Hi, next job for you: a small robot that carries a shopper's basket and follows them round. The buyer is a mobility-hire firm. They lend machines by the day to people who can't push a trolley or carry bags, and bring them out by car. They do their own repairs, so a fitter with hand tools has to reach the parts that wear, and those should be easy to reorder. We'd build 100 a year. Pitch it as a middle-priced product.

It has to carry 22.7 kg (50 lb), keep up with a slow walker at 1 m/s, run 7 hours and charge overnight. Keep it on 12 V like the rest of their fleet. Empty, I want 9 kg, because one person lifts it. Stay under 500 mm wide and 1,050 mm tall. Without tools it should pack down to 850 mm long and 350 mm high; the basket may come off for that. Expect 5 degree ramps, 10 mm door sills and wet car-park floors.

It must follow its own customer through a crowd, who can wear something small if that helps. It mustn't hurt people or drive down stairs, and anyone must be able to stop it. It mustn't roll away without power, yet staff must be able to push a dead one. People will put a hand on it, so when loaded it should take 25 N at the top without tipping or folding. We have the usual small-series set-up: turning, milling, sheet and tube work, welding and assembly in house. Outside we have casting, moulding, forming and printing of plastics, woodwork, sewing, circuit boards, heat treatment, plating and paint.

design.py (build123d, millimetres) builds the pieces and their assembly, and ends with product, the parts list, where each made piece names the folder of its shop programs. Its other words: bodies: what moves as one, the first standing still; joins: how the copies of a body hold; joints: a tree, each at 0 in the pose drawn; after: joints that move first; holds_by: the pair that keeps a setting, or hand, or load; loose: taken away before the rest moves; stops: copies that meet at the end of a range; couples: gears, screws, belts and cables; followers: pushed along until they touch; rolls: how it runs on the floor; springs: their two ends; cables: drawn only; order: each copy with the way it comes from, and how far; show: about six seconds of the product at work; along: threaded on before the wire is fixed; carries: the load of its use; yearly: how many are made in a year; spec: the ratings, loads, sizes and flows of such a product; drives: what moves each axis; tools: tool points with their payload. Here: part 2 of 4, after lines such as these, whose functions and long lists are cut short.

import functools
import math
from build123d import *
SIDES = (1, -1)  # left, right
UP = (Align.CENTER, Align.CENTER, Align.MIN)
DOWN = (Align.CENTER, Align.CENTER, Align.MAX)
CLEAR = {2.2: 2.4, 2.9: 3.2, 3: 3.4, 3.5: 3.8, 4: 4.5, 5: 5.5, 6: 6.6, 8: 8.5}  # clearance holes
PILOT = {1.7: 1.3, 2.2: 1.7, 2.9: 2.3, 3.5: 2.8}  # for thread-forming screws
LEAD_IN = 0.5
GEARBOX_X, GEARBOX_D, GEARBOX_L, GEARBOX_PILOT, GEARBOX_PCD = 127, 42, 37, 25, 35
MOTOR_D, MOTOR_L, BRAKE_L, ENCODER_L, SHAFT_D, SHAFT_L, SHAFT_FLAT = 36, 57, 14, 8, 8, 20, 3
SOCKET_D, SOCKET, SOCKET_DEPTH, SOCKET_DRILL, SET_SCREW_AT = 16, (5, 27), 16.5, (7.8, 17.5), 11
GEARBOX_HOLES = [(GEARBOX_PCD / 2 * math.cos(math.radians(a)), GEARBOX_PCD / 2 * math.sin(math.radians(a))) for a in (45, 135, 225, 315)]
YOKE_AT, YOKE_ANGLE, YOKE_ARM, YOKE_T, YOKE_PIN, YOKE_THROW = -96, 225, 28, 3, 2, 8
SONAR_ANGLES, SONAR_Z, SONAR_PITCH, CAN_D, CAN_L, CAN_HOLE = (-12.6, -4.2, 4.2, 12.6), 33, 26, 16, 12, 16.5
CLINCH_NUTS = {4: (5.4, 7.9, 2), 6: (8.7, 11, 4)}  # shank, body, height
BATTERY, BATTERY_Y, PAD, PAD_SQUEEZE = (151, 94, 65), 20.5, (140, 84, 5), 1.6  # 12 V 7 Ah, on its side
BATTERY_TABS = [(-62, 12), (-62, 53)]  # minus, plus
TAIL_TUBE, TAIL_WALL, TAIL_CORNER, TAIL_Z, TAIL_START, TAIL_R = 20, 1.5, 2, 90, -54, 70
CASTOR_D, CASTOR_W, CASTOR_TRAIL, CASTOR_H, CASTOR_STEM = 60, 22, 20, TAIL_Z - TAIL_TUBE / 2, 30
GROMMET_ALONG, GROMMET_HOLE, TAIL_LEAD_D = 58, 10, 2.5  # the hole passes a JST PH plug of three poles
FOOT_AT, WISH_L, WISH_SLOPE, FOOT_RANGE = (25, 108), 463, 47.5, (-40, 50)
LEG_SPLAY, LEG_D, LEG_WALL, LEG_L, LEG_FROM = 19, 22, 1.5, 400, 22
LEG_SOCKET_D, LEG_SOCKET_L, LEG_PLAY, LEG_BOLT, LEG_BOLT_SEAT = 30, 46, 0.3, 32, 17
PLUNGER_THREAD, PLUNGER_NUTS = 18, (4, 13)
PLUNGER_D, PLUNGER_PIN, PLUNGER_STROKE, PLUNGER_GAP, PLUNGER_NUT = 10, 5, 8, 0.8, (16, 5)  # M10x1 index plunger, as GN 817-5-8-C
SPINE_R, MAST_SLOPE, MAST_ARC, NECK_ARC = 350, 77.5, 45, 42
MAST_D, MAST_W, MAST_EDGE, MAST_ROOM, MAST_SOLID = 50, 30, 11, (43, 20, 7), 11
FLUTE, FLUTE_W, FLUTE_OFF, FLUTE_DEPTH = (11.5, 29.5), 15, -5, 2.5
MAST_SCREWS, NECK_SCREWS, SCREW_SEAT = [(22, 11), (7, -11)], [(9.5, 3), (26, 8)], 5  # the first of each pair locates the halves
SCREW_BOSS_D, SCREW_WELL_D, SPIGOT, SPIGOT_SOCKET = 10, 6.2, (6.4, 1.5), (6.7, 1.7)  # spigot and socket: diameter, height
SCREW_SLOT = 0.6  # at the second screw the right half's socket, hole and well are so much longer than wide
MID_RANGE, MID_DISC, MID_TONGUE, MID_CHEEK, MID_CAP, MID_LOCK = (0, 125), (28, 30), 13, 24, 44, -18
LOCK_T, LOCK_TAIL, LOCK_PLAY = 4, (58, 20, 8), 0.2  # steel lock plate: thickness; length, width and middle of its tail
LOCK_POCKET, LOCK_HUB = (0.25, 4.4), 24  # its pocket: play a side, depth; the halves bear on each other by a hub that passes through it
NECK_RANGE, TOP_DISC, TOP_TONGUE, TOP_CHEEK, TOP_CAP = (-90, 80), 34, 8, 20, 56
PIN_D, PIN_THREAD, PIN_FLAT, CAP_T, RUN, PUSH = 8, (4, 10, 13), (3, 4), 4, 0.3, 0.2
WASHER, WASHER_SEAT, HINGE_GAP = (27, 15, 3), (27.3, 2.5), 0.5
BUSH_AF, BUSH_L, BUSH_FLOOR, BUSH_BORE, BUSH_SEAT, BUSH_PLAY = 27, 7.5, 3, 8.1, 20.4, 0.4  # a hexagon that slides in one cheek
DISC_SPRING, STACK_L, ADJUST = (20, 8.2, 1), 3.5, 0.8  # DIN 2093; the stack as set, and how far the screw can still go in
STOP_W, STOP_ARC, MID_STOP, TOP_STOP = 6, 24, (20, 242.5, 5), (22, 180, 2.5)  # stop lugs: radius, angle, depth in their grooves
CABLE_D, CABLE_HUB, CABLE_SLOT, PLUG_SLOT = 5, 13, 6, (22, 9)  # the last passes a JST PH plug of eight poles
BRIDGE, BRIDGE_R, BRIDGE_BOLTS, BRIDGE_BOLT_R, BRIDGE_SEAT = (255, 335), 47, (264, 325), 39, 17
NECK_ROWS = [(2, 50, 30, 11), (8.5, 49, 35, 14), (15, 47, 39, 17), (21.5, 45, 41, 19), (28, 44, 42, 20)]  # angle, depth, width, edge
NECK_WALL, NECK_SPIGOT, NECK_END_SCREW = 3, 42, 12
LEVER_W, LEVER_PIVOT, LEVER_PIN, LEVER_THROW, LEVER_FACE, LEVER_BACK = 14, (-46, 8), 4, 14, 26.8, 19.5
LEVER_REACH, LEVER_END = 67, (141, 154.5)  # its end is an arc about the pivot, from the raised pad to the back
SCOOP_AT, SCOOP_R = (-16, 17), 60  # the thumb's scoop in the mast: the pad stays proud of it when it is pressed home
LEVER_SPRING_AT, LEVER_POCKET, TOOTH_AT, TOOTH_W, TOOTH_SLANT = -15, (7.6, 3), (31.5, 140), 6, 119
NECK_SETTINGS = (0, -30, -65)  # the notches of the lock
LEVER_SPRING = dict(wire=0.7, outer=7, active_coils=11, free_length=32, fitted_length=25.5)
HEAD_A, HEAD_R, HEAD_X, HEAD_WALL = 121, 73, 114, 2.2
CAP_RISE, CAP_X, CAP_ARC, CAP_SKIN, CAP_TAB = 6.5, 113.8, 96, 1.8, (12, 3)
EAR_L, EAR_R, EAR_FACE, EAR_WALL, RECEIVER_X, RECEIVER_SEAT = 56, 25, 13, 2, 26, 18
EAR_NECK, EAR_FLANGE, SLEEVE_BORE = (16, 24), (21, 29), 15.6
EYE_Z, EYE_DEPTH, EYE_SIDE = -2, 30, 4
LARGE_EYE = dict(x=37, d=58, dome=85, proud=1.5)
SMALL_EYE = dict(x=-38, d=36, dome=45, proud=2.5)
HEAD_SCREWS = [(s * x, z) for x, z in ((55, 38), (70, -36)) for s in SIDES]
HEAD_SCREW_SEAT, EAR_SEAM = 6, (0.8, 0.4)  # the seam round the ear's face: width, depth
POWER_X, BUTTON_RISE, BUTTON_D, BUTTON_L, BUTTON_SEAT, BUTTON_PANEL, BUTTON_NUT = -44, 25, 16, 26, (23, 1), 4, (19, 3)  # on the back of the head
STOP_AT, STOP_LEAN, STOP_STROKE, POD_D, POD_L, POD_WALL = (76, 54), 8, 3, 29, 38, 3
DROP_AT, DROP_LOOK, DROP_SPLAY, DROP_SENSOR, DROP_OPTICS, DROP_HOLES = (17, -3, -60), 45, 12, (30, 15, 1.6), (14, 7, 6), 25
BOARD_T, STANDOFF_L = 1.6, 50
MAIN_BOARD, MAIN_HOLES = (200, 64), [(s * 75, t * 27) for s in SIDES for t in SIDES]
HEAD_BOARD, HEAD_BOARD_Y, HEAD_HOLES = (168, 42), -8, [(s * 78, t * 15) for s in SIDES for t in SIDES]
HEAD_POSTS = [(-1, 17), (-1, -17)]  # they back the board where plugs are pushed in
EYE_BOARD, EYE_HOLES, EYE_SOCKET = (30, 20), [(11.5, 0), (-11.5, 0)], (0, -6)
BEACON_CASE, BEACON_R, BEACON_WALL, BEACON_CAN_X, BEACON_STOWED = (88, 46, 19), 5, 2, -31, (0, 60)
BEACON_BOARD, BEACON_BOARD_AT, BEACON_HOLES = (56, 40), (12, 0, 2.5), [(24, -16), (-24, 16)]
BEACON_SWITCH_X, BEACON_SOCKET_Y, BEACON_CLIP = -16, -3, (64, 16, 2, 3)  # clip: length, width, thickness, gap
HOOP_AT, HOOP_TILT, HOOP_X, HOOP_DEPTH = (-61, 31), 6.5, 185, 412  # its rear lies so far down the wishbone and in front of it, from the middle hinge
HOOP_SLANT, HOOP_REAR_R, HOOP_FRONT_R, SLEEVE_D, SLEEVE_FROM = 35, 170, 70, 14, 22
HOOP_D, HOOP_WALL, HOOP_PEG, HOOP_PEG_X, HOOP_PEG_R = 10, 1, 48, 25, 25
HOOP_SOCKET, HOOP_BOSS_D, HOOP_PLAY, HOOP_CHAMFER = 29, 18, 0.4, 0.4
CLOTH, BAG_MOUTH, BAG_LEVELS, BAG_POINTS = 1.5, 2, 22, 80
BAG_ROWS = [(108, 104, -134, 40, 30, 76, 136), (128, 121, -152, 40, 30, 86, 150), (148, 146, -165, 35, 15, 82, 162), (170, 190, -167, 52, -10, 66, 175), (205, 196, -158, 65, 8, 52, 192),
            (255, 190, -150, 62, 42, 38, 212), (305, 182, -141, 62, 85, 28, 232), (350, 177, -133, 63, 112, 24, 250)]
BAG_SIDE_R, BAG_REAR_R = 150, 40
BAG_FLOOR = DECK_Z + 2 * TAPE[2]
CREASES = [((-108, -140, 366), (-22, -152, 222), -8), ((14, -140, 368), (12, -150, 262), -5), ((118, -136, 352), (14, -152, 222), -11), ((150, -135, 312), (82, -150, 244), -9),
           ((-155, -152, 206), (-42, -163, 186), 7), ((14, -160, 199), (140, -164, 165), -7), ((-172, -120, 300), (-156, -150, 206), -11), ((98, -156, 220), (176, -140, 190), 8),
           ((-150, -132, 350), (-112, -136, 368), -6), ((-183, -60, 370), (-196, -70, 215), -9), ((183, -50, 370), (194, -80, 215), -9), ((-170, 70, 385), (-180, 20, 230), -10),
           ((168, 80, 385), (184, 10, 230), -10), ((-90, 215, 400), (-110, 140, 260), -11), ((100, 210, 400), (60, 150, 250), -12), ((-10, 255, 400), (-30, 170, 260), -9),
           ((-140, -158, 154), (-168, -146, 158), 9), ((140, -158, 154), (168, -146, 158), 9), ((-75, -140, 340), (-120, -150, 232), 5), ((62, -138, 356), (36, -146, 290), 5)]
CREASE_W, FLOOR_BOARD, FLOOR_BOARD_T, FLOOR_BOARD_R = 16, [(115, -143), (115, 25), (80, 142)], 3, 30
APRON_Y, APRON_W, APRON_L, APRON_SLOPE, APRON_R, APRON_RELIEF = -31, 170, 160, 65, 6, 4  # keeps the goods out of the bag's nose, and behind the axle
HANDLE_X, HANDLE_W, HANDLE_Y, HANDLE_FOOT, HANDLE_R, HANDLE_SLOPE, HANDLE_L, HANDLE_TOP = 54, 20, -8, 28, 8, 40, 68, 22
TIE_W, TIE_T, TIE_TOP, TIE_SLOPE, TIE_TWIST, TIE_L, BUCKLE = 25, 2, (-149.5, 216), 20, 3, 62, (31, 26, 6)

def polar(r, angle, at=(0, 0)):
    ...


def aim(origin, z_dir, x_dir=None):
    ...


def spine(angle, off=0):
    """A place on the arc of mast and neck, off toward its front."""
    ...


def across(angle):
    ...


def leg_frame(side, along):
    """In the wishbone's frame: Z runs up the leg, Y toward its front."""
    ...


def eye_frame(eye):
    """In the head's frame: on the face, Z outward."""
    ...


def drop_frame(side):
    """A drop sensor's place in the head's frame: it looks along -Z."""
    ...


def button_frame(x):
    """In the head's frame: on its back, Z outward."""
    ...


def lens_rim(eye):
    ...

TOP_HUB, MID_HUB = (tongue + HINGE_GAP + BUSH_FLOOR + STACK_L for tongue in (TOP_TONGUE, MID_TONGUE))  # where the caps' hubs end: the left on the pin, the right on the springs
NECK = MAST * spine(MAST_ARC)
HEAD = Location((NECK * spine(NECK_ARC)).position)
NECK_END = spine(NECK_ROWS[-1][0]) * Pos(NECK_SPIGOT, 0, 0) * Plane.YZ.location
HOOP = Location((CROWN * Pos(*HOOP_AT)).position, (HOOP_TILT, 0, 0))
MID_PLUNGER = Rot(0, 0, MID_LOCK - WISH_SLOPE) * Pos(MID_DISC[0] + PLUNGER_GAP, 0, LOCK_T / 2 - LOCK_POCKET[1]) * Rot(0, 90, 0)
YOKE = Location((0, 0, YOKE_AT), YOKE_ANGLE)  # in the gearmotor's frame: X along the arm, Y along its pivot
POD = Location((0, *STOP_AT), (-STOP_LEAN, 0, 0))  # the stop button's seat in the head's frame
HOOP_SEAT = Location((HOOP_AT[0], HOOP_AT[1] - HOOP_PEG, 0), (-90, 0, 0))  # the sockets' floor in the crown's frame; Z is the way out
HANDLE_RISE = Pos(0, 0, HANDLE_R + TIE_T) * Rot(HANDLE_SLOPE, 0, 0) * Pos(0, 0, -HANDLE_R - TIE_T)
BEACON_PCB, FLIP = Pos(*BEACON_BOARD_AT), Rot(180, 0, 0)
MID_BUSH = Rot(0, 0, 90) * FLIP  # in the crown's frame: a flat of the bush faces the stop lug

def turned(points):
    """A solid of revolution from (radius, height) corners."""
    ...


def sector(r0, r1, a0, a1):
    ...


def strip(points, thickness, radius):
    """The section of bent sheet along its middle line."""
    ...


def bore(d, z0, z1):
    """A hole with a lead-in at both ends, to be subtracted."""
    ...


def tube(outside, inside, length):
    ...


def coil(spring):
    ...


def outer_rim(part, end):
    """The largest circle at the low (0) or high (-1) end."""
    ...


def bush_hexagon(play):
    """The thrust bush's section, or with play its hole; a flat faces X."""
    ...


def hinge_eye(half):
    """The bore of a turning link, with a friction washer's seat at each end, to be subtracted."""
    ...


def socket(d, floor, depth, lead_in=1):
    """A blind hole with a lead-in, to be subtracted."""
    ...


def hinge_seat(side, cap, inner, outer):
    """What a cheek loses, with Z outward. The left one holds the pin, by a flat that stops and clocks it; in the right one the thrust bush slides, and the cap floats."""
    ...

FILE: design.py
@functools.cache
def crown_half():
    """The left half, about the middle hinge: X runs up the wishbone. Bridge and sockets are"""
    inner = MID_TONGUE + HINGE_GAP
    down = Pos(-WISH_L, 0, 0) * leg_frame(1, LEG_FROM + LEG_L) * Rot(180, 0, 0)
    peg = Pos(0, 0, HOOP_PEG_X) * HOOP_SEAT
    with BuildPart() as part:
        for plane, depth, width in ((Plane((-2, 0, 19), (0, 1, 0), (-1, 0, 0)), 27, 4), (Plane((-32, 0, 27.5), (0, 1, 0), (-1, 0, 0)), 22, 13),
                                    (Plane(down.position, (0, 1, 0), Plane(down).z_dir), LEG_SOCKET_D / 2, LEG_SOCKET_D / 2 - 0.01)):
            with BuildSketch(plane):
                Ellipse(depth, width)
        loft()
        with Locations(down * Pos(0, 0, -1)):
            Cylinder(LEG_SOCKET_D / 2 + 0.3, LEG_SOCKET_L + 1, align=UP)
        with Locations(peg * Pos(0, 0, HOOP_SOCKET)):
            Cylinder(HOOP_BOSS_D / 2, HOOP_SOCKET + 3, align=DOWN)
            Cylinder(HOOP_BOSS_D / 2 - 1, 10, align=UP, mode=Mode.SUBTRACT)
        with Locations((0, 0, MAST_W / 2 + 0.8)):  # the mast swings by here
            Box(200, 200, 40, align=DOWN, mode=Mode.SUBTRACT)
        with BuildPart(Plane.XY.offset(inner)) as cheek:
            Cylinder(MID_DISC[1], MID_CHEEK - inner, align=UP)
            fillet(outer_rim(cheek, -1), 3)
        with BuildSketch() as bridge:
            add(sector(MID_DISC[0] + PLUNGER_GAP, BRIDGE_R, *BRIDGE))
            fillet(bridge.vertices().sort_by_distance((0, 0, 0))[2:], 6)
            Rectangle(60, MAST_D + 1, rotation=MAST_SLOPE - WISH_SLOPE, align=(Align.MIN, Align.CENTER), mode=Mode.SUBTRACT)
        extrude(amount=MID_CHEEK - 3)
        extrude(Location((0, 0, inner), MAST_SLOPE - WISH_SLOPE) * stop_arc(MID_STOP), amount=MID_STOP[2] + HINGE_GAP, dir=(0, 0, -1))
        with Locations(*[(*polar(BRIDGE_BOLT_R, a), BRIDGE_SEAT + 30) for a in BRIDGE_BOLTS]):
            CounterBoreHole(CLEAR[4] / 2, 5.5, 30)
        with Locations(down * Pos(0, 0, LEG_BOLT) * Rot(0, 90, 0)):
            Cylinder(5.5, 2 * LEG_BOLT_SEAT)
            Hole(CLEAR[4] / 2, LEG_BOLT_SEAT)
            Cylinder(CLEAR[4] / 2, 2 * LEG_BOLT_SEAT, mode=Mode.SUBTRACT)
        add(down * socket(LEG_D + LEG_PLAY, 0, LEG_SOCKET_L), mode=Mode.SUBTRACT)
        add(peg * socket(HOOP_D + HOOP_PLAY, 0, HOOP_SOCKET), mode=Mode.SUBTRACT)
    return part.part


def crown(side):
    half = crown_half()
    with BuildPart() as part:
        if side > 0:
            add(half)
        else:
            mirror(half, about=Plane.XY)
        add((Pos() if side > 0 else MID_BUSH) * hinge_seat(side, MID_CAP, MID_TONGUE + HINGE_GAP, MID_CHEEK), mode=Mode.SUBTRACT)
        with Locations(MID_PLUNGER):  # the plunger's nut lies between the halves; a second nut jams it
            Cylinder(PLUNGER_D / 2 + 0.2, 60, mode=Mode.SUBTRACT)
        with BuildSketch(MID_PLUNGER * Pos(0, 0, PLUNGER_NUTS[0] - 0.1)):
            RegularPolygon(PLUNGER_NUT[0] / 2 + 0.15, 6, major_radius=False)
        extrude(amount=PLUNGER_NUT[1] + 0.1, mode=Mode.SUBTRACT)
        with Locations(MID_PLUNGER * Pos(0, 0, PLUNGER_NUTS[1])):  # a flat for the jam nut and its spanner
            Box(60, 60, 10, align=UP, mode=Mode.SUBTRACT)
    return part.part


def make_left_crown():
    return crown(1)


def make_right_crown():
    return crown(-1)


# ---------------------------------------------------------------- mast and neck

def stop_arc(lug, travel=(0, 0), play=0):
    """In the turning link's frame: a stop lug, or with travel and play the groove that it runs in."""
    r, angle, _ = lug
    arc = STOP_ARC - 2 * math.degrees(play / r)
    with BuildSketch() as sketch:
        with BuildLine(mode=Mode.PRIVATE) as line:
            CenterArc((0, 0), r, angle - travel[1] - arc / 2, travel[1] - travel[0] + arc)
        SlotArc(line.wire(), STOP_W + 2 * play)
    return sketch.sketch


def arc_body(section, start, end):
    with BuildPart() as part:
        with BuildSketch(across(start)):
            RectangleRounded(*section)
        revolve(axis=Axis((0, SPINE_R, 0), (0, 0, 1)), revolution_arc=end - start)
    return part.part


def tooth(play):
    """About the neck hinge: the lever's tooth, or with play its notch."""
    w = TOOTH_W / 2 + play
    with BuildSketch(Location(polar(*TOOTH_AT), TOOTH_SLANT)) as sketch:
        Polygon((-1.1 - play, -w), (7, -w), (7, w), (-3.5 - play, w), align=None)
    return sketch.sketch


@functools.cache
def lever_outline():
    """About the neck hinge: tooth, face rising to the pad, end, and the arm to its pivot."""
    at = lambda angle, off: tuple(spine(angle, off).position)[:2]
    flank = lambda along, s: polar(s * TOOTH_W / 2, TOOTH_SLANT + 90, polar(along, TOOTH_SLANT, polar(*TOOTH_AT)))
    eye = [polar(5.5, a, LEVER_PIVOT) for a in (190, 265, 340)]
    end = [polar(LEVER_REACH, a, LEVER_PIVOT) for a in (LEVER_END[0], sum(LEVER_END) / 2, LEVER_END[1])]
    with BuildSketch() as sketch:
        with BuildLine():
            Polyline(at(-9.5, LEVER_BACK), eye[0])
            ThreePointArc(*eye)
            Polyline(eye[2], flank(5.6, 1), flank(-3.5, 1), flank(-1.1, -1), flank(7, -1))
            ThreePointArc(flank(7, -1), at(-9, LEVER_FACE), end[0])
            ThreePointArc(*end)
            ThreePointArc(end[2], at(-14, LEVER_BACK), at(-9.5, LEVER_BACK))
        make_face()
        for corner, r in ((flank(5.6, 1), 2.1), (at(-9.5, LEVER_BACK), 6), (end[0], 4)):
            fillet(sketch.vertices().sort_by_distance((*corner, 0))[0], r)
    return sketch.sketch


def lever_seat():
    """About the neck hinge: the floor of the spring's pocket in the lever, Z into the mast."""
    return spine(LEVER_SPRING_AT, LEVER_BACK + LEVER_POCKET[1]) * Rot(90, 0, 0)


def make_lock_lever():
    outline = lever_outline()
    with BuildPart() as part:
        extrude(outline, amount=LEVER_W / 2, both=True)
        with Locations(LEVER_PIVOT):
            Hole(LEVER_PIN / 2 + 0.05)
        with Locations(lever_seat()):
            Cylinder(LEVER_POCKET[0] / 2, LEVER_POCKET[1] + 1, align=UP, mode=Mode.SUBTRACT)
    return part.part


def make_lever_spring():
    return coil(LEVER_SPRING)


def lock_outline(play):
    """About the middle hinge, in the mast's frame: the lock plate, or with play its pocket."""
    length, width, middle = LOCK_TAIL
    with BuildSketch() as sketch:
        Circle(MID_DISC[0] + play)
        with Locations((0, middle)):
            RectangleRounded(length + play, width + 2 * play, 3 + play, align=(Align.MIN, Align.CENTER))
    return sketch.sketch


def lock_pocket():
    """In the right half, with a lead-in at its mouth and on the hub; to be subtracted."""
    play, depth = LOCK_POCKET
    with BuildPart() as part:
        extrude(lock_outline(play), amount=depth, dir=(0, 0, -1))
        loft([lock_outline(play + LEAD_IN).face(), Pos(0, 0, -LEAD_IN) * lock_outline(play).face()])
        add(turned([(0, 0), (0, -depth), (LOCK_HUB / 2, -depth), (LOCK_HUB / 2, -LEAD_IN), (LOCK_HUB / 2 - LEAD_IN, 0)]), mode=Mode.SUBTRACT)
    return part.part


def make_lock_plate():  # bedded in epoxy in the right half; the plunger holds the mast by it, upright and folded
    with BuildPart() as part:
        with BuildSketch():
            add(lock_outline(0))
            Circle(LOCK_HUB / 2 + LOCK_POCKET[0], mode=Mode.SUBTRACT)
            with Locations(*[Rot(0, 0, MID_LOCK - MAST_SLOPE - turn) * Pos(MID_DISC[0], 0) for turn in MID_RANGE]):
                RectangleRounded(2 * PLUNGER_STROKE, PLUNGER_PIN + LOCK_PLAY, 0.5, mode=Mode.SUBTRACT)
        extrude(amount=LOCK_T)
    return part.part


def lever_pressed():
    return Pos(LEVER_PIVOT) * Rot(0, 0, LEVER_THROW) * Pos(-Vector(LEVER_PIVOT)) * lever_outline()


def spring_block():
    """About the neck hinge: the spring's pocket and the lever's stop. It is whole on the left half, so that the spring is captive before the mast is closed."""
    with BuildPart() as part:
        with Locations(spine(LEVER_SPRING_AT, 1) * Pos(0, 0, -LEVER_W / 2)):
            Box(14, 15, (LEVER_W + MAST_ROOM[1]) / 2 + 1, align=UP)
        extrude(lever_pressed(), amount=LEVER_W / 2 + RUN, both=True, mode=Mode.SUBTRACT)
        with Locations(lever_seat()):
            Cylinder(LEVER_POCKET[0] / 2, LEVER_SPRING["fitted_length"], align=UP, mode=Mode.SUBTRACT)
    return part.part


@functools.cache
def mast_body():
    """Both halves as one, about the middle hinge. What lies inside is"""
    top, inner, pressed = spine(MAST_ARC), TOP_TONGUE + HINGE_GAP, lever_pressed()
    outer, room = arc_body((MAST_D, MAST_W, MAST_EDGE), 0, MAST_ARC), arc_body(MAST_ROOM, MAST_SOLID, MAST_ARC - 3)
    scoop = top * spine(SCOOP_AT[0], SCOOP_AT[1] + SCOOP_R)
    with BuildPart() as part:
        add(outer)
        with Locations((0, 0, MID_TONGUE), (0, 0, -MID_TONGUE - 5)):
            Cylinder(MID_DISC[1] + 0.6, 5, align=UP, mode=Mode.SUBTRACT)
        Cylinder(MID_DISC[0], 2 * MID_TONGUE)
        add(room - scoop * Solid.make_cylinder(SCOOP_R + 3.5, 2 * MAST_W, Plane.XY.offset(-MAST_W)), mode=Mode.SUBTRACT)
        with Locations(scoop):
            Cylinder(SCOOP_R, 2 * MAST_W, mode=Mode.SUBTRACT)
        with Locations(*[spine(*at) for at in MAST_SCREWS]):
            Cylinder(SCREW_BOSS_D / 2, MAST_ROOM[1] + 2)
        with Locations(top * Pos(LEVER_PIVOT)):
            Cylinder(5.5, MAST_ROOM[1] + 2)
        extrude(top * pressed, amount=LEVER_W / 2 + RUN, both=True, mode=Mode.SUBTRACT)
        with BuildSketch(top):  # the lever's slot
            with Locations((0, SPINE_R)):
                add(sector(SPINE_R - MAST_D / 2 - 3, SPINE_R - SCOOP_AT[1] + 6, -120, -90))
            with Locations(LEVER_PIVOT):
                Circle(LEVER_REACH + 2 * RUN, mode=Mode.INTERSECT)
                Circle(6.5)
        extrude(amount=LEVER_W / 2 + RUN, both=True, mode=Mode.SUBTRACT)
        with Locations(top):
            Cylinder(TOP_DISC + 0.6, 2 * inner, mode=Mode.SUBTRACT)
            Cylinder(TOP_DISC - 1, 2 * TOP_CHEEK, mode=Mode.SUBTRACT)
        for s in SIDES:
            face = Plane(top * Rot(90 - 90 * s, 0, 0))
            with BuildPart(face.offset(inner)) as cheek:
                Cylinder(TOP_DISC, TOP_CHEEK - inner, align=UP)
                fillet(cheek.edges().filter_by(GeomType.CIRCLE).sort_by(Axis.Z)[-(s > 0)], 3.5)
            extrude(top * Pos(0, 0, s * inner) * stop_arc(TOP_STOP), amount=TOP_STOP[2] + HINGE_GAP, dir=(0, 0, -s))
            add(face * hinge_seat(s, TOP_CAP, inner, TOP_CHEEK), mode=Mode.SUBTRACT)
            extrude(Pos(0, 0, s * MID_TONGUE) * stop_arc(MID_STOP, MID_RANGE, RUN), amount=MID_STOP[2] + RUN, both=True, mode=Mode.SUBTRACT)
            with BuildPart(mode=Mode.SUBTRACT) as flute:
                with BuildSketch(Plane.XY.offset(s * (MAST_W / 2 - FLUTE_DEPTH))):
                    with BuildLine(mode=Mode.PRIVATE) as line:
                        CenterArc((0, SPINE_R), SPINE_R - FLUTE_OFF, FLUTE[0] - 90, FLUTE[1] - FLUTE[0])
                    SlotArc(line.wire(), FLUTE_W)
                extrude(amount=s * 5)
                fillet(flute.edges().group_by(Axis.Z)[-(s < 0)], 2)
        with BuildSketch():  # the cable's way round the hub, in the left half
            add(sector(CABLE_HUB, MID_DISC[0] + 1, 62, 215))
            add(sector(CABLE_HUB, CABLE_HUB + 8, 40, 62))
            with Locations((8, CABLE_HUB + 3)):
                Rectangle(SPINE_R * math.radians(MAST_SOLID), 7, align=(Align.MIN, Align.CENTER))
        extrude(amount=CABLE_SLOT, mode=Mode.SUBTRACT)
        add(lock_pocket(), mode=Mode.SUBTRACT)
        add(hinge_eye(MID_TONGUE), mode=Mode.SUBTRACT)
        with Locations(*[Rot(0, 0, WISH_SLOPE - MAST_SLOPE - turn) * MID_PLUNGER for turn in MID_RANGE]):  # the plunger's pin clears the nylon
            Hole(PLUNGER_PIN / 2 + 0.6, PLUNGER_STROKE + 1)
        for s in SIDES:
            add(top * Pos(LEVER_PIVOT) * Rot(90 + 90 * s, 0, 0) * socket(LEVER_PIN + 0.1, -12.3, 12.3 - LEVER_W / 2 - RUN, LEAD_IN), mode=Mode.SUBTRACT)
    return part.part


def half_shell(body, side, screws):
    """The left half takes the threads and a spigot round each screw; the heads sink into the right half.
    The first spigot stands in a round socket; the second only clocks the halves, in a slot that points at the first."""
    places = [spine(*at) for at in screws]
    first, second = (at.position for at in places)
    slant = math.degrees(math.atan2(second.Y - first.Y, second.X - first.X))
    with BuildPart() as part:
        add(body)
        split(bisect_by=Plane.XY, keep=Keep.TOP if side > 0 else Keep.BOTTOM)
        if side > 0:
            with Locations(*places):
                Cylinder(SPIGOT[0] / 2, SPIGOT[1], align=DOWN)
                chamfer(part.edges(Select.LAST).group_by(Axis.Z)[0], LEAD_IN)
                Cylinder(PILOT[2.9] / 2, 19, mode=Mode.SUBTRACT)
        else:
            with Locations(second):  # a collar keeps the wall at the slot's ends
                Cylinder((SCREW_BOSS_D + SCREW_SLOT) / 2, SCREW_SEAT, align=DOWN)
            for d, start, depth in ((SPIGOT_SOCKET[0], 0, SPIGOT_SOCKET[1]), (CLEAR[2.9], 0, SCREW_SEAT), (SCREW_WELL_D, SCREW_SEAT, 30)):
                with BuildSketch(Plane.XY.offset(-start)):
                    with Locations(first):
                        Circle(d / 2)
                    with Locations(second):
                        SlotOverall(d + SCREW_SLOT, d, rotation=slant)
                extrude(amount=-depth, mode=Mode.SUBTRACT)
    return part.part


def make_left_mast():
    half, block = half_shell(mast_body(), 1, MAST_SCREWS), spring_block()
    with BuildPart() as part:
        add(half)
        add(spine(MAST_ARC) * block)
    return part.part


def make_right_mast():
    return half_shell(mast_body(), -1, MAST_SCREWS)


@functools.cache
def neck_form(inset, rows=slice(None)):
    with BuildPart() as part:
        for angle, depth, width, edge in NECK_ROWS[rows]:
            with BuildSketch(across(angle)):
                RectangleRounded(depth - 2 * inset, width - 2 * inset, edge - inset)
        loft()
    return part.part


def neck_section(grow):
    with BuildSketch() as sketch:
        RectangleRounded(*(size + 2 * grow for size in NECK_ROWS[-1][1:3]), NECK_ROWS[-1][3] + grow)
    return sketch.sketch


@functools.cache
def neck_body():
    """Both halves as one, about the neck hinge. What lies inside is"""
    outer, room = neck_form(0), neck_form(NECK_WALL, slice(1, None))
    start = across(NECK_ROWS[-1][0])
    with BuildPart() as part:
        add(outer)
        extrude(start * neck_section(0), amount=NECK_SPIGOT)
        add(room, mode=Mode.SUBTRACT)
        extrude(start * neck_section(-NECK_WALL), amount=NECK_SPIGOT - 15, mode=Mode.SUBTRACT)
        with Locations((0, 0, TOP_TONGUE), (0, 0, -TOP_TONGUE - 20)):
            Cylinder(TOP_DISC + 0.6, 20, align=UP, mode=Mode.SUBTRACT)
        Cylinder(TOP_DISC, 2 * TOP_TONGUE)
        for angle, off in NECK_SCREWS:
            with Locations(spine(angle, off)):
                Cylinder(SCREW_BOSS_D / 2, 32 if angle < NECK_ROWS[2][0] else 36)
        for s in SIDES:
            extrude(Pos(0, 0, s * TOP_TONGUE) * stop_arc(TOP_STOP, NECK_RANGE, RUN), amount=TOP_STOP[2] + RUN, both=True, mode=Mode.SUBTRACT)
        for turn in NECK_SETTINGS:
            extrude(Rot(0, 0, -turn) * tooth(RUN / 2), amount=TOP_TONGUE, both=True, mode=Mode.SUBTRACT)
        with BuildSketch():  # the cable's way round the hub
            add(sector(CABLE_HUB, TOP_DISC + 1, 122, 295))
            add(sector(CABLE_HUB, CABLE_HUB + 8, 295, 310))
            with Locations((8, -CABLE_HUB - 0.5)):
                Rectangle(50, 10, rotation=5, align=(Align.MIN, Align.CENTER))
        extrude(amount=CABLE_SLOT / 2, both=True, mode=Mode.SUBTRACT)
        add(hinge_eye(TOP_TONGUE), mode=Mode.SUBTRACT)
        with Locations(NECK_END):
            Hole(CABLE_D, 16)
            with Locations(*[(0, s * NECK_END_SCREW) for s in SIDES]):
                Hole(PILOT[3.5] / 2, 16)
    return part.part


def make_left_neck():
    return half_shell(neck_body(), 1, NECK_SCREWS)


def make_right_neck():
    return half_shell(neck_body(), -1, NECK_SCREWS)


def hinge_pin(hub):
    """The left cap is screwed tight to its flatted end; the other end stops short of the right cap"""
    (d, tapped, drilled), r = PIN_THREAD, PIN_D / 2
    half = lambda end: [(0, end - drilled - 0.6), (1.65, end - drilled), (1.65, end - tapped), (d / 2, end - tapped), (d / 2, end), (r - LEAD_IN, end), (r, end - LEAD_IN)]
    with BuildPart() as part:
        add(turned(half(hub) + [(x, -z) for x, z in half(hub - ADJUST)[::-1]]))
        with Locations((PIN_FLAT[0] + r, 0, hub)):
            Box(PIN_D, PIN_D, 2 * PIN_FLAT[1], mode=Mode.SUBTRACT)
    return part.part


def make_hinge_pin():
    return hinge_pin(TOP_HUB)


def make_long_hinge_pin():
    return hinge_pin(MID_HUB)


def cap_outline(d, cheek, hub):
    """(radius, height) from the screw's hole round to it again; the hub's end lies at 0."""
    r, back, face = d / 2, cheek - CAP_T / 2 - hub, cheek + CAP_T / 2 - hub
    return [(CLEAR[4] / 2, 0), (8, 0), (8, back), (r, back), (r, face - 1.5), (r - 1.5, face), (4.25, face), (4.25, face - 2.2), (CLEAR[4] / 2, face - 2.2)]


def make_neck_hinge_cap():
    return turned(cap_outline(TOP_CAP, TOP_CHEEK, TOP_HUB))


def make_middle_hinge_cap():
    return turned(cap_outline(MID_CAP, MID_CHEEK, MID_HUB))


def make_friction_washer():  # its chamfer is as high as it stands out of its seat, so that no square edge meets a cheek
    outside, inside, thick = WASHER
    with BuildPart() as part:
        add(tube(outside, inside, thick))
        chamfer(outer_rim(part, -1), LEAD_IN)
    return part.part


def bush_blank():
    """(radius, height) of the thrust bush's corners, which are chamfered at 30 degrees to the face."""
    r, reach = BUSH_AF / 2 - 0.2, 3
    rise = reach * math.tan(math.radians(30))
    return [(r, 0), (r + reach, rise), (r + reach, BUSH_L - rise), (r, BUSH_L)]


def make_thrust_bush():  # rubs on a friction washer at z = 0, and holds the disc springs
    with BuildPart() as part:
        extrude(Rot(0, 0, 90) * bush_hexagon(0), amount=BUSH_L)
        add(turned([(0, 0), *bush_blank(), (0, BUSH_L)]), mode=Mode.INTERSECT)
        with Locations((0, 0, BUSH_L)):
            CounterBoreHole(BUSH_BORE / 2, BUSH_SEAT / 2, BUSH_L - BUSH_FLOOR)
    return part.part


# ---------------------------------------------------------------- head

@functools.cache
def head_form(inset, side):
    """The front (-1) or rear (1) half of the head."""
    with BuildPart() as part:
        with BuildSketch(Plane.XZ):
            Ellipse(HEAD_A - inset, HEAD_R - inset)
            Rectangle(2 * (HEAD_X - inset), HEAD_R + 10, align=(Align.CENTER, Align.MAX if side > 0 else Align.MIN), mode=Mode.INTERSECT)
        revolve(axis=Axis.X, revolution_arc=180)
    return part.part


def ear_notches():
    with BuildPart() as part:
        with Locations(*[(s * (HEAD_X - 4), 0, 0) for s in SIDES]):
            Box(10, EAR_NECK[0] + 0.3, EAR_NECK[1] + 0.3)
    return part.part

def make_face_shell():
    """The front shell: two light wells, the drop sensors' windows, and bosses for boards and screws"""
    with BuildPart() as inside:
        for eye in (LARGE_EYE, SMALL_EYE):
            r, seat = eye["d"] / 2, lens_rim(eye) - EYE_SIDE
            add(eye_frame(eye) * turned([(0, 5), (r + 2.2, 5), (r + 2.2, seat - 2), (16, 5 - EYE_DEPTH), (16, 3 - EYE_DEPTH), (0, 3 - EYE_DEPTH)]))
            with Locations(*[eye_frame(eye) * Pos(*at, -EYE_DEPTH) for at in EYE_HOLES]):
                Cylinder(2.6, 4, align=UP)
        for (x, z), y, d in [(at, 0, 8) for at in HEAD_SCREWS] + [(at, HEAD_BOARD_Y, 6) for at in HEAD_HOLES]:
            with Locations(aim((x, y, z), (0, 1, 0))):
                Cylinder(d / 2, HEAD_R, align=DOWN)
                Hole(PILOT[2.9 if y == 0 else 2.2] / 2, 12)
        with Locations(*[aim((x, HEAD_BOARD_Y, z), (0, 1, 0)) for x, z in HEAD_POSTS]):
            Cylinder(3, HEAD_R, align=DOWN)
        add(head_form(HEAD_WALL / 2, -1), mode=Mode.INTERSECT)
    with BuildPart() as seats:
        with Locations(*[drop_frame(s) for s in SIDES]):
            Box(DROP_SENSOR[0], DROP_OPTICS[1] + 5, 24, align=DOWN)
        with BuildSketch(Plane.XZ):  # room for the rear shell's lip
            Rectangle(2 * HEAD_A, 3 * HEAD_R)
            Ellipse(HEAD_A - 2 * HEAD_WALL, HEAD_R - 2 * HEAD_WALL, mode=Mode.SUBTRACT)
        extrude(amount=3, both=True, mode=Mode.SUBTRACT)
        add(head_form(HEAD_WALL / 2, -1), mode=Mode.INTERSECT)
    with BuildPart() as part:
        add(head_form(0, -1))
        add(head_form(HEAD_WALL, -1), mode=Mode.SUBTRACT)
        add([inside.part, seats.part])
        for eye in (LARGE_EYE, SMALL_EYE):
            r, seat = eye["d"] / 2 + 0.15, lens_rim(eye) - EYE_SIDE
            add(eye_frame(eye) * turned([(0, 6), (r, 6), (r, seat), (r - 2.5, seat), (8, 7 - EYE_DEPTH), (8, -EYE_DEPTH), (0, -EYE_DEPTH)]), mode=Mode.SUBTRACT)
            with Locations(*[eye_frame(eye) * Pos(*at, -EYE_DEPTH) for at in EYE_HOLES]):
                Cylinder(PILOT[2.2] / 2, 6, align=UP, mode=Mode.SUBTRACT)
        with Locations(*[drop_frame(s) for s in SIDES]):
            Box(DROP_OPTICS[0] + 1, DROP_OPTICS[1] + 1, 40, align=DOWN, mode=Mode.SUBTRACT)
            with GridLocations(DROP_HOLES, 1, 2, 1):
                Hole(PILOT[2.2] / 2, 6)
        add(ear_notches(), mode=Mode.SUBTRACT)
    return part.part


def pod_form(r, top):
    """The stop button's pod, or the room in it: a capsule that hangs from the button's seat."""
    with BuildPart() as part:
        with BuildSketch(Plane.XZ):
            with BuildLine():
                Polyline((0, -POD_L - r), (0, top), (r, top), (r, -POD_L))
                RadiusArc((r, -POD_L), (0, -POD_L - r), r)
            make_face()
        revolve(axis=Axis.Z)
    return part.part


def make_rear_shell():
    end, lip, button = HEAD.inverse() * NECK * NECK_END, HEAD_WALL + 0.4, button_frame(POWER_X)
    with BuildPart() as pod:
        add(pod_form(POD_D / 2, 0))
        fillet(outer_rim(pod, -1), 2)
    with BuildPart() as inside:
        extrude(end * Pos(0, 0, 3) * neck_section(3), amount=-NECK_SPIGOT - 3)
        with Locations(*[aim((x, 0, z), (0, 1, 0)) for x, z in HEAD_SCREWS]):
            Cylinder(5, HEAD_R, align=UP)
        with BuildSketch(Plane.XZ):
            Ellipse(HEAD_A, HEAD_R)
            Ellipse(HEAD_A - lip - 1.5, HEAD_R - lip - 1.5, mode=Mode.SUBTRACT)
            Rectangle(2 * HEAD_X - 24, 2 * HEAD_R, mode=Mode.INTERSECT)
        extrude(amount=-3)
        with Locations(button):
            Cylinder(BUTTON_SEAT[0] / 2 + 1.5, 2 * BUTTON_PANEL)
        add(head_form(HEAD_WALL / 2, 1), mode=Mode.INTERSECT)
    with BuildPart() as part:
        add([head_form(0, 1), POD * pod.part])
        add(head_form(HEAD_WALL, 1), mode=Mode.SUBTRACT)
        add(POD * pod_form(POD_D / 2 - POD_WALL, -BUTTON_PANEL - BUTTON_NUT[1]), mode=Mode.SUBTRACT)
        with BuildSketch(POD * Pos(0, 0, -BUTTON_PANEL)):  # holds the button's nut against turning
            RegularPolygon((BUTTON_NUT[0] + RUN) / 2, 6, major_radius=False, rotation=30)
        extrude(amount=-BUTTON_NUT[1], mode=Mode.SUBTRACT)
        add(inside.part)
        with BuildSketch(Plane.XZ):  # the lip that locates the face
            Ellipse(HEAD_A - lip, HEAD_R - lip)
            Ellipse(HEAD_A - lip - 1.5, HEAD_R - lip - 1.5, mode=Mode.SUBTRACT)
            Rectangle(2 * HEAD_X - 24, 2 * HEAD_R, mode=Mode.INTERSECT)
        extrude(amount=2.5)
        extrude(end * neck_section(0.2), amount=-NECK_SPIGOT - 10, mode=Mode.SUBTRACT)
        with BuildSketch(end):
            SlotOverall(*PLUG_SLOT)
            with Locations(*[(0, s * NECK_END_SCREW) for s in SIDES]):
                Circle(CLEAR[3.5] / 2)
        extrude(amount=3, mode=Mode.SUBTRACT)
        with Locations(button):
            Cylinder(BUTTON_SEAT[0] / 2, 5, align=UP, mode=Mode.SUBTRACT)
        add([at * bore(BUTTON_D + RUN, -BUTTON_PANEL, 0) for at in (POD, button)], mode=Mode.SUBTRACT)
        with Locations(*[aim((x, HEAD_R, z), (0, 1, 0)) for x, z in HEAD_SCREWS]):
            CounterBoreHole(CLEAR[2.9] / 2, 3.2, HEAD_R - HEAD_SCREW_SEAT)
        with Locations(*[(x, CAP_TAB[1], z - CAP_TAB[0] / 2 - 0.2) for x, z in HEAD_SCREWS[:2]]):  # for the cap's tabs
            Box(CAP_TAB[0] + 0.4, 8, HEAD_R, align=(Align.CENTER, Align.MAX, Align.MIN), mode=Mode.SUBTRACT)
        add(ear_notches(), mode=Mode.SUBTRACT)
    return part.part


def cap_form(low, high, half, arc):
    with BuildPart() as part:
        with BuildSketch(Plane.XY.rotated((90 - arc / 2, 0, 0))):
            Ellipse(HEAD_A + high, HEAD_R + high)
            Ellipse(HEAD_A + low, HEAD_R + low, mode=Mode.SUBTRACT)
            Rectangle(2 * half, 2 * HEAD_R, align=(Align.CENTER, Align.MIN), mode=Mode.INTERSECT)
        revolve(axis=Axis.X, revolution_arc=arc)
    return part.part


def make_red_cap():
    outer, room = cap_form(0.2, CAP_RISE, CAP_X, CAP_ARC), cap_form(-2, CAP_RISE - CAP_SKIN, CAP_X - 8, CAP_ARC - 10)
    with BuildPart() as tabs:  # the head's upper screws pass through these
        with BuildSketch(Plane.XZ):
            with Locations(*[(x, z - CAP_TAB[0] / 2) for x, z in HEAD_SCREWS[:2]]):
                Rectangle(CAP_TAB[0], HEAD_R, align=(Align.CENTER, Align.MIN))
            Ellipse(HEAD_A + CAP_RISE - 1, HEAD_R + CAP_RISE - 1, mode=Mode.INTERSECT)
            with Locations(*HEAD_SCREWS[:2]):
                Circle(CLEAR[2.9] / 2, mode=Mode.SUBTRACT)
        extrude(amount=-CAP_TAB[1])
    with BuildPart() as part:
        add(outer)
        fillet(part.faces().sort_by(SortBy.AREA)[-1].edges(), 2.5)
        add(room, mode=Mode.SUBTRACT)
        add(tabs.part)
    return part.part


def ear_form(inset):
    with BuildPart() as part:
        with BuildSketch():
            Ellipse(EAR_L - inset, EAR_R - inset)
            split(bisect_by=Plane.XZ, keep=Keep.BOTTOM)
        revolve(axis=Axis.X)
        split(bisect_by=Plane.XZ.offset(EAR_FACE - inset), keep=Keep.BOTTOM)
        if not inset:
            fillet(part.faces().filter_by(GeomType.PLANE).edges(), 3)
        split(bisect_by=Plane.YZ.offset(inset))
    return part.part


def make_ear():
    outer, room = ear_form(0), ear_form(EAR_WALL)
    face = outer.faces().sort_by(Axis.Y)[0].bounding_box()
    with BuildPart() as part:
        add(outer)
        add(room, mode=Mode.SUBTRACT)
        with BuildSketch(Plane.XZ.offset(EAR_FACE)):  # the seam round its face
            Ellipse(face.max.X, face.max.Z)
            Ellipse(face.max.X - EAR_SEAM[0], face.max.Z - EAR_SEAM[0], mode=Mode.SUBTRACT)
        extrude(amount=EAR_SEAM[1], both=True, mode=Mode.SUBTRACT)
        with BuildSketch(Plane.YZ):  # neck and flange, trapped between the shells
            RectangleRounded(*EAR_NECK, 1)
        extrude(amount=-HEAD_WALL - 0.2)
        with BuildSketch(Plane.YZ.offset(-HEAD_WALL - 0.2)):
            RectangleRounded(*EAR_FLANGE, 4)
        extrude(amount=-2)
        with BuildSketch(Plane.YZ):
            RectangleRounded(EAR_NECK[0] - 4, EAR_NECK[1] - 4, 2)
        extrude(amount=6, both=True, mode=Mode.SUBTRACT)
        with Locations(aim((RECEIVER_X, -EAR_FACE, 0), (0, -1, 0))):
            with Locations((0, 0, -1)):
                Cylinder(RECEIVER_SEAT / 2 + 1.6, CAN_L + 1, align=DOWN)
            CounterBoreHole(CAN_D / 2 - 1.5, RECEIVER_SEAT / 2 - 0.04, CAN_L + 0.5, CAN_L + 3)
    return part.part


def lens(eye):
    r, rise = eye["d"] / 2, eye["proud"] - lens_rim(eye)
    with BuildPart() as part:
        with BuildSketch(Plane.XZ):
            with BuildLine():
                Polyline((0, EYE_SIDE + rise), (0, 0), (r - LEAD_IN, 0), (r, LEAD_IN), (r, EYE_SIDE))
                RadiusArc((r, EYE_SIDE), (0, EYE_SIDE + rise), -eye["dome"])
            make_face()
        revolve(axis=Axis.Z)
    return part.part


def make_large_lens():
    return lens(LARGE_EYE)


def make_small_lens():
    return lens(SMALL_EYE)


def make_receiver_sleeve():  # keeps the motors' noise out of the receiver
    return tube(RECEIVER_SEAT, SLEEVE_BORE, CAN_L)


def board(size, holes, hole_d):
    with BuildPart() as part:
        with BuildSketch():
            RectangleRounded(*size, 2)
            with Locations(*holes):
                Circle(hole_d / 2, mode=Mode.SUBTRACT)
        extrude(amount=BOARD_T)
    return part.part


def make_main_board():
    return board(MAIN_BOARD, MAIN_HOLES, 3.2)


def make_head_board():
    return board(HEAD_BOARD, HEAD_HOLES, 2.7)


def make_eye_board():
    return board(EYE_BOARD, EYE_HOLES, 2.7)


# ---------------------------------------------------------------- basket

def rim_corners(inset=0):
    """The rim's left half in its plane, from the peg to the front."""
    slant, turn = math.radians(HOOP_SLANT), math.radians(90 - HOOP_SLANT)
    shoulder = -(HOOP_X - HOOP_PEG_X) * math.tan(slant) - inset * math.tan(turn / 2)
    return [(HOOP_PEG_X - inset * math.tan(slant / 2), -inset, 0), (HOOP_X - inset, shoulder, 0), (HOOP_X - inset, inset - HOOP_DEPTH, 0)]


def both_halves(corners, radii):
    return corners + [(-x, y, z) for x, y, z in corners[::-1]], radii + radii[::-1]


def hoop_line():
    """Corners and bend radii of the hoop, from the tip of one peg to the other."""
    tip = (HOOP_PEG_X, *polar(HOOP_PEG, WISH_SLOPE - 90 - HOOP_TILT))
    return both_halves([tip, *rim_corners()], [HOOP_PEG_R, HOOP_REAR_R, HOOP_FRONT_R])


def bent_tube(corners, radii, outside, inside):
    with BuildPart() as part:
        with BuildLine() as path:
            FilletPolyline(*corners, radius=radii)
        with BuildSketch(aim(corners[0], Vector(corners[1]) - Vector(corners[0]))):
            Circle(outside / 2)
            Circle(inside / 2, mode=Mode.SUBTRACT)
        sweep(path=path.wire())
    return part.part


def make_hoop():  # its two ends are the pegs that drop into the crown
    bent = bent_tube(*hoop_line(), HOOP_D, HOOP_D - 2 * HOOP_WALL)
    with BuildPart() as part:
        add(bent)
        chamfer([end.outer_wire().edge() for end in part.faces().sort_by(SortBy.AREA)[:2]], HOOP_CHAMFER)
    return part.part


def make_hoop_sleeve():
    peg, *corners = rim_corners()
    return bent_tube(*both_halves([(*polar(SLEEVE_FROM, -HOOP_SLANT, peg), 0), *corners], [HOOP_REAR_R, HOOP_FRONT_R]), SLEEVE_D, HOOP_D + 0.2)


def even_ring(half):
    """Evenly spaced points of an outline, given its left half from the middle of the front."""
    points = [tuple(half.position_at(2 * i / BAG_POINTS))[:2] for i in range(BAG_POINTS // 2 + 1)]
    return points + [(-x, y) for x, y in points[-2:0:-1]]


def bag_ring(half, front, corner, shoulder, flat, rear):
    with BuildLine() as side:
        FilletPolyline((0, front), (half, front), (half, shoulder), (flat, rear), (0, rear), radius=[corner, BAG_SIDE_R, BAG_REAR_R])
    return even_ring(side.wire())


@functools.cache
def bag_grid():
    """Rings of points from the floor to the rim, in the hoop's frame, with the creases pressed in."""
    tuck, tilt, rings = SLEEVE_D / 2 - 0.3, math.radians(HOOP_TILT), []
    for z, *row in BAG_ROWS:
        lean = math.tan(tilt) * (z - BAG_ROWS[0][0]) / (BAG_ROWS[-1][0] - BAG_ROWS[0][0])
        rings.append([Vector(x, y, z + y * lean) for x, y in bag_ring(*row)])
    with BuildLine() as side:
        FilletPolyline((0, tuck - HOOP_DEPTH), *rim_corners(tuck)[::-1], (0, -tuck), radius=[HOOP_FRONT_R - tuck, HOOP_REAR_R - tuck, HOOP_FRONT_R])
    rim = even_ring(side.wire())
    rings += [[(HOOP * Pos(x, y, z)).position for x, y in rim] for z in (-12, BAG_MOUTH, 18)]
    heights = [sum(p.Z for p in ring) for ring in rings]
    steps = [(h - heights[0]) / (heights[-1] - heights[0]) for h in heights]
    seams = [Edge.make_spline(list(column), parameters=steps) for column in zip(*rings)]
    grid = [[Vector(seam.geom_adaptor().Value(k / (BAG_LEVELS - 1))) for seam in seams] for k in range(BAG_LEVELS)]
    to_hoop = Plane(HOOP).to_local_coords
    return [[to_hoop(p - cloth_axes(grid, k, i)[1] * crease(p) * max(min((k - 1.5) / 2, (BAG_LEVELS - 2.5 - k) / 2, 1), 0)) for i, p in enumerate(ring)] for k, ring in enumerate(grid)]


def cloth_axes(grid, k, i):
    """At a point of the grid: the way up the cloth, and the way into the bag."""
    up = (grid[min(k + 1, BAG_LEVELS - 1)][i] - grid[max(k - 1, 0)][i]).normalized()
    return up, up.cross(grid[k][(i + 1) % BAG_POINTS] - grid[k][i - 1]).normalized()


def crease(point):
    total = 0
    for a, b, depth in CREASES:
        a, along = Vector(a), Vector(b) - Vector(a)
        nearest = a + along * min(max((point - a).dot(along) / along.dot(along), 0), 1)
        total += depth * math.exp(-((point - nearest).length / CREASE_W) ** 2)
    return total


@functools.cache
def bag_form(inset):
    """The bag as a solid, or with an inset the last that it is shaped on."""
    grid, rings = bag_grid(), []
    floor = Plane(HOOP.inverse()).offset(BAG_FLOOR + inset)
    ends = {0: floor.z_dir, BAG_LEVELS - 1: Vector(0, 0, 1)}  # the end rings stay flat; they lie beyond floor and mouth
    for k, ring in enumerate(grid):
        points = []
        for i, p in enumerate(ring):
            up, inward = cloth_axes(grid, k, i)
            normal = ends.get(k, up)
            points.append(p + (inward - up * inward.dot(normal) / up.dot(normal)) * inset)
        rings.append(Wire([Edge.make_spline(points, periodic=True, parameters=list(range(BAG_POINTS + 1)))]))
    return Solid.make_loft(rings).split(floor, Keep.TOP)


def make_bag():
    skins = [bag_form(inset).split(Plane.XY.offset(BAG_MOUTH), Keep.BOTTOM).faces().sort_by(SortBy.AREA) for inset in (0, CLOTH)]
    (floor, mouth, wall), (inner_floor, inner_mouth, lining) = skins
    with BuildPart() as part:
        add(Solid(Shell([wall, floor, lining, inner_floor, Face(mouth.outer_wire(), [inner_mouth.outer_wire()])])))
    return part.part


def apron_root():
    """The y at which the apron's bend starts."""
    return APRON_Y + (APRON_R + FLOOR_BOARD_T / 2) * math.tan(math.radians(APRON_SLOPE / 2))


def floor_board_outline():
    """Without its apron; the two horns beside that reach into the bag's front corners."""
    with BuildSketch() as outline:
        Polygon(*FLOOR_BOARD, *[(-x, y) for x, y in FLOOR_BOARD[::-1]], align=None)
        fillet(outline.vertices(), FLOOR_BOARD_R)
        with Locations((0, apron_root())):
            Rectangle(APRON_W + 2 * APRON_RELIEF, APRON_L, align=(Align.CENTER, Align.MAX), mode=Mode.SUBTRACT)
            with GridLocations(APRON_W + APRON_RELIEF, 1, 2, 1):
                SlotOverall(2 * APRON_RELIEF, APRON_RELIEF, rotation=90, mode=Mode.SUBTRACT)
        fillet(outline.vertices().group_by(Axis.Y)[0].sort_by_distance((0, 0, 0))[:2], APRON_RELIEF)
    return outline.sketch


def make_floor_board():  # stiffens the bag's floor
    m, outline = FLOOR_BOARD_T / 2, floor_board_outline()
    apron = strip([polar(APRON_L, 180 - APRON_SLOPE, (APRON_Y, m)), (APRON_Y, m), (apron_root() + 2 * APRON_RELIEF, m)], FLOOR_BOARD_T, APRON_R)
    with BuildPart() as part:
        extrude(outline, amount=FLOOR_BOARD_T)
        extrude(Plane.YZ * apron, amount=APRON_W / 2, both=True)
        fillet(part.edges().sort_by(Axis.Z)[-4:].sort_by(SortBy.LENGTH)[:2], FLOOR_BOARD_R)
    return part.part


def handle_arch():
    """The part of the handle that stands up, seen square on."""
    outer, inner = HANDLE_X + HANDLE_W / 2, HANDLE_X - HANDLE_W / 2
    half = [(inner, 0), (outer, 0), (outer, 6), (HANDLE_TOP, HANDLE_L), (HANDLE_TOP - 8, HANDLE_L - HANDLE_W), (inner, 2)]
    with BuildSketch() as sketch:
        Polygon(*half[:4], *[(-x, y) for x, y in half[3::-1] + half[:3:-1]], *half[4:], align=None)
    return sketch.sketch


def make_handle():
    """Sewn to the hem, it leans on the mast. The origin lies under the start of its bend."""
    feet, arch = [(s * HANDLE_X, 0) for s in SIDES], handle_arch()
    with BuildPart() as part:
        with BuildSketch():
            with Locations(*feet):
                Rectangle(HANDLE_W, HANDLE_FOOT, align=(Align.CENTER, Align.MAX))
        extrude(amount=TIE_T)
        revolve(part.faces().group_by(Axis.Y)[-1], Axis((0, 0, HANDLE_R + TIE_T), (1, 0, 0)), HANDLE_SLOPE)
        extrude(HANDLE_RISE * arch, amount=TIE_T)
    return part.part


def make_tie_strap():
    with BuildPart() as part:
        with BuildSketch():
            RectangleRounded(TIE_W, TIE_L, 1, align=(Align.CENTER, Align.MAX))
        extrude(amount=TIE_T)
    return part.part


# ---------------------------------------------------------------- beacon

def beacon_outline(inset):
    with BuildSketch() as sketch:
        RectangleRounded(BEACON_CASE[0] - 2 * inset, BEACON_CASE[1] - 2 * inset, BEACON_R - inset)
    return sketch.sketch


def make_beacon_case():  # open at z = 0
    high, seat = BEACON_CASE[2], BEACON_BOARD_AT[2] + BOARD_T
    outer, room = beacon_outline(0), beacon_outline(BEACON_WALL)
    with BuildPart() as part:
        extrude(outer, amount=high)
        fillet(part.edges().group_by(Axis.Z)[-1], BEACON_WALL)
        extrude(room, amount=high - BEACON_WALL, mode=Mode.SUBTRACT)
        with Locations(*[BEACON_PCB * Pos(*at, BOARD_T) for at in BEACON_HOLES]):
            Cylinder(2.6, high - seat - 1, align=UP)
            Cylinder(PILOT[2.2] / 2, 9, align=UP, mode=Mode.SUBTRACT)
        with Locations((BEACON_CAN_X, 0, high - 1)):
            Cylinder(CAN_D / 2 + 1.8, 8, align=DOWN)
            Cylinder(CAN_D / 2 - 1.5, 4, mode=Mode.SUBTRACT)
        add(Pos(BEACON_CAN_X, 0, 0) * FLIP * socket(CAN_D + 0.2, 1 - high, 8, LEAD_IN), mode=Mode.SUBTRACT)
        with Locations((BEACON_BOARD_AT[0] + BEACON_SWITCH_X, -BEACON_CASE[1] / 2, seat + 1)):  # for the switch's slider and a fingernail
            Box(11, 2 * BEACON_WALL + 1, 5, mode=Mode.SUBTRACT)
    return part.part


def make_beacon_lid():  # with the belt clip
    (length, width, thick, gap), seat = BEACON_CLIP, BEACON_BOARD_AT[2]
    outer, plug, room = (beacon_outline(inset) for inset in (0, BEACON_WALL + 0.2, BEACON_WALL + 1.4))
    z = -BEACON_WALL - gap - thick / 2
    clip = strip([(length / 2, -1), (length / 2, z), (14 - length / 2, z), (6 - length / 2, z + gap - 0.8), (-length / 2, z - 0.5)], thick, 1)
    with BuildPart() as part:
        extrude(outer, amount=-BEACON_WALL)
        extrude(plug - room, amount=1.2)
        extrude(Plane.XZ * clip, amount=width / 2, both=True)
        with Locations(*[BEACON_PCB * Pos(*at) for at in BEACON_HOLES]):
            Cylinder(3.9, seat, align=DOWN)
            Hole(CLEAR[2.2] / 2)
            with Locations((0, 0, -seat)):
                Cylinder(2.3, BEACON_WALL, align=DOWN, mode=Mode.SUBTRACT)
    return part.part


def make_beacon_board():
    return board(BEACON_BOARD, BEACON_HOLES, 2.7)


# ---------------------------------------------------------------- bought parts

HEADS = {"ISO4762": {4: (7, 4)}, "ISO7380": {3: (5.7, 1.65), 4: (7.6, 2.2), 5: (9.5, 2.75)}, "TAPPING": {1.7: (3.2, 1.4), 2.2: (4.2, 1.8), 2.9: (5.5, 2.4), 3.5: (6.6, 2.9)}}
LOCK_NUTS = {4: (7, 3.2, 5), 5: (8, 4.7, 6.2), 6: (10, 5.2, 7), 8: (13, 6.8, 9.2)}  # across flats, hexagon, height
WASHERS = {5: (10, 5.3, 1)}


@functools.cache
def screw(standard, d, length):
    (head, high), r = HEADS[standard][d], d / 2
    crown = [(head / 2, 0.9 * high), (0.45 * head, high)] if standard == "ISO4762" else [(head / 2, 0.15 * high), (0.42 * head, 0.55 * high), (0.22 * head + 0.2, high)]
    tip = [(0.3, -length), (r, 0.8 * d - length)] if standard == "TAPPING" else [(0.78 * r, -length), (r, 0.12 * d - length)]
    with BuildPart() as part:
        add(turned([(0, -length), *tip, (r, 0), (head / 2, 0), *crown, (0, high)]))
        with BuildSketch(Plane.XY.offset(high)):
            RegularPolygon(0.33 * d, 6)
        extrude(amount=-0.55 * high, mode=Mode.SUBTRACT)
    return part.part


@functools.cache
def nut(d, flats, hexagon, height=0):
    with BuildPart() as part:
        with BuildSketch():
            RegularPolygon(flats / 2, 6, major_radius=False)
        extrude(amount=hexagon)
        if height:
            Cylinder(0.45 * flats, height, align=UP)
        Hole(d / 2)
    return part.part


def lock_nut(d):
    return nut(d, *LOCK_NUTS[d])


def clinch_nut(d):
    shank, body, high = CLINCH_NUTS[d]
    return turned([(d / 2, -0.9), (shank / 2, -0.9), (shank / 2, 0), (body / 2, 0), (body / 2, high), (d / 2, high)])


def make_spring_stack():
    """Three disc springs in series, as set: the lowest stands on its outer edge."""
    (outside, inside, t), h, land = DISC_SPRING, STACK_L / 3, 0.5
    r, b, cone = outside / 2, inside / 2, h - t
    return turned([(r - land, 0), (r, 0), (r, t), (b + land, h), (r, h + cone), (r, 2 * h + t), (b + 2 * land, 3 * h), (b, 3 * h), (b, 2 * h + cone), (r - land, 2 * h), (b, h + t), (b, cone)])


def make_grommet():
    r, b = GROMMET_HOLE / 2, TAIL_LEAD_D / 2
    return turned([(b, 2), (r + 0.5, 2), (r + 1.5, 1), (r + 1.5, 0), (r, 0), (r, -TAIL_WALL), (r + 0.7, -TAIL_WALL), (r - 0.8, -TAIL_WALL - 1.5), (b, -TAIL_WALL - 1.5)])


def shoulder_screw(d, length, thread, thread_l, head, high):
    with BuildPart() as part:
        r = d / 2 - 0.02
        add(turned([(0, -length - thread_l), (thread / 2, -length - thread_l), (thread / 2, -length), (r, -length), (r, 0), (head / 2, 0), (head / 2, high - 0.5), (head / 2 - 0.5, high), (0, high)]))
        with BuildSketch(Plane.XY.offset(high)):
            RegularPolygon(d / 4, 6, major_radius=False)
        extrude(amount=-0.7 * high, mode=Mode.SUBTRACT)
    return part.part


def dowel(d, length):
    return turned([(0, 0), (d / 2 - 0.3, 0), (d / 2, 0.3), (d / 2, length - 0.3), (d / 2 - 0.3, length), (0, length)])


def make_gearmotor():
    back, end = -GEARBOX_L, -GEARBOX_L - MOTOR_L
    brake, encoder = end - BRAKE_L, end - BRAKE_L - ENCODER_L
    with BuildPart() as part:
        add(turned([(0, encoder), (MOTOR_D / 2 - 2, encoder), (MOTOR_D / 2 - 2, brake), (MOTOR_D / 2 - 0.5, brake), (MOTOR_D / 2 - 0.5, end), (MOTOR_D / 2, end), (MOTOR_D / 2, back), (GEARBOX_D / 2, back),
                    (GEARBOX_D / 2, 0), (GEARBOX_PILOT / 2 - 0.02, 0), (GEARBOX_PILOT / 2 - 0.02, 2), (SHAFT_D / 2 + 0.03, 2), (SHAFT_D / 2 + 0.03, -10.1), (0, -10.1)]))
        with Locations(*GEARBOX_HOLES):
            Hole(2, 10)
        with Locations(*[YOKE * aim((0, s * MOTOR_D / 2, 0), (0, s, 0)) for s in SIDES]):
            Hole(YOKE_PIN / 2 + 0.05, 4)
    return part.part


def make_brake_yoke():
    inside, outside = MOTOR_D / 2 + 0.5, MOTOR_D / 2 + 3.5
    with BuildPart() as part:
        with BuildSketch():
            add(sector(inside, outside, -100, 100))
            with Locations((YOKE_ARM, 0)):
                Rectangle(YOKE_ARM - inside - 1, 7, align=(Align.MAX, Align.CENTER))
                Circle(3.5)
                Circle(1, mode=Mode.SUBTRACT)  # for the cable's wire
        extrude(amount=YOKE_T / 2, both=True)
        with Locations(*[aim((0, s * (inside + 1), 0), (0, s, 0)) for s in SIDES]):
            Cylinder(YOKE_PIN / 2, 5, align=DOWN)
    return part.part


def make_motor_shaft():
    with BuildPart() as part:
        with Locations((0, 0, -10)):
            Cylinder(SHAFT_D / 2 - 0.015, SHAFT_L + 10, align=UP)
        with Locations((SHAFT_FLAT, 0, SOCKET[0])):
            Box(5, 10, SHAFT_L, align=(Align.MIN, Align.CENTER, Align.MIN), mode=Mode.SUBTRACT)
    return part.part


def make_castor_stem():
    return turned([(0, CASTOR_H - 13), (5, CASTOR_H - 13), (5, CASTOR_H - 5), (17, CASTOR_H - 5), (17, CASTOR_H - 2), (9, CASTOR_H), (4, CASTOR_H), (4, CASTOR_H + CASTOR_STEM), (0, CASTOR_H + CASTOR_STEM)])


def make_castor_fork():
    axle, top, half = (CASTOR_TRAIL, CASTOR_D / 2), CASTOR_H - 5.1, CASTOR_W / 2 + 0.5
    with BuildPart() as part:
        with BuildSketch(Plane.YZ) as cheek:
            Polygon((-13, top - 2), (axle[0] - 7, axle[1] - 9), (axle[0] + 9, axle[1] - 9), (axle[0] + 7, axle[1] + 15), (13, top - 2), align=None)
            fillet(cheek.vertices().group_by(Axis.Y)[0], 7)
        extrude(amount=half + 2, both=True)
        Box(2 * half, 100, 2 * (top - 8), mode=Mode.SUBTRACT)
        with Locations((0, 0, top)):
            Cylinder(19, 8, align=DOWN)
            Hole(5.05, 8)
        with Locations(aim((0, *axle), (1, 0, 0))):
            Cylinder(3, 2 * half + 8)
    return part.part


def make_castor_wheel():
    with BuildPart() as part:
        Cylinder(CASTOR_D / 2, CASTOR_W)
        fillet(part.edges().filter_by(GeomType.CIRCLE), 5)
        Hole(3.05)
    return part.part


def make_plunger():
    with BuildPart() as part:
        Cylinder(PLUNGER_D / 2, PLUNGER_THREAD, align=UP)
        with BuildSketch(Plane.XY.offset(PLUNGER_THREAD)):
            RegularPolygon(6, 6, major_radius=False)
        extrude(amount=5)
        Hole(PLUNGER_PIN / 2 + 0.03)
    return part.part


def pull_knob(tip):
    r, z = PLUNGER_PIN / 2, PLUNGER_THREAD + 5
    return turned([(0, tip), (r - 0.5, tip), (r, tip + 0.5), (r, z), (6.5, z), (6.5, z + 7), (9.5, z + 11), (9.5, z + 14), (7, z + 16), (0, z + 16)])


def make_plunger_pin():
    return pull_knob(-PLUNGER_STROKE)


def make_release_knob():
    return pull_knob(3)


def make_battery():
    with BuildPart() as part:
        Box(*BATTERY, align=UP)
        fillet(part.edges(), 3)
        with Locations(*[(x, -BATTERY[1] / 2, z) for x, z in BATTERY_TABS]):  # 4.8 mm tabs
            Box(8, 5, 4.8, align=(Align.CENTER, Align.MAX, Align.CENTER))
    return part.part
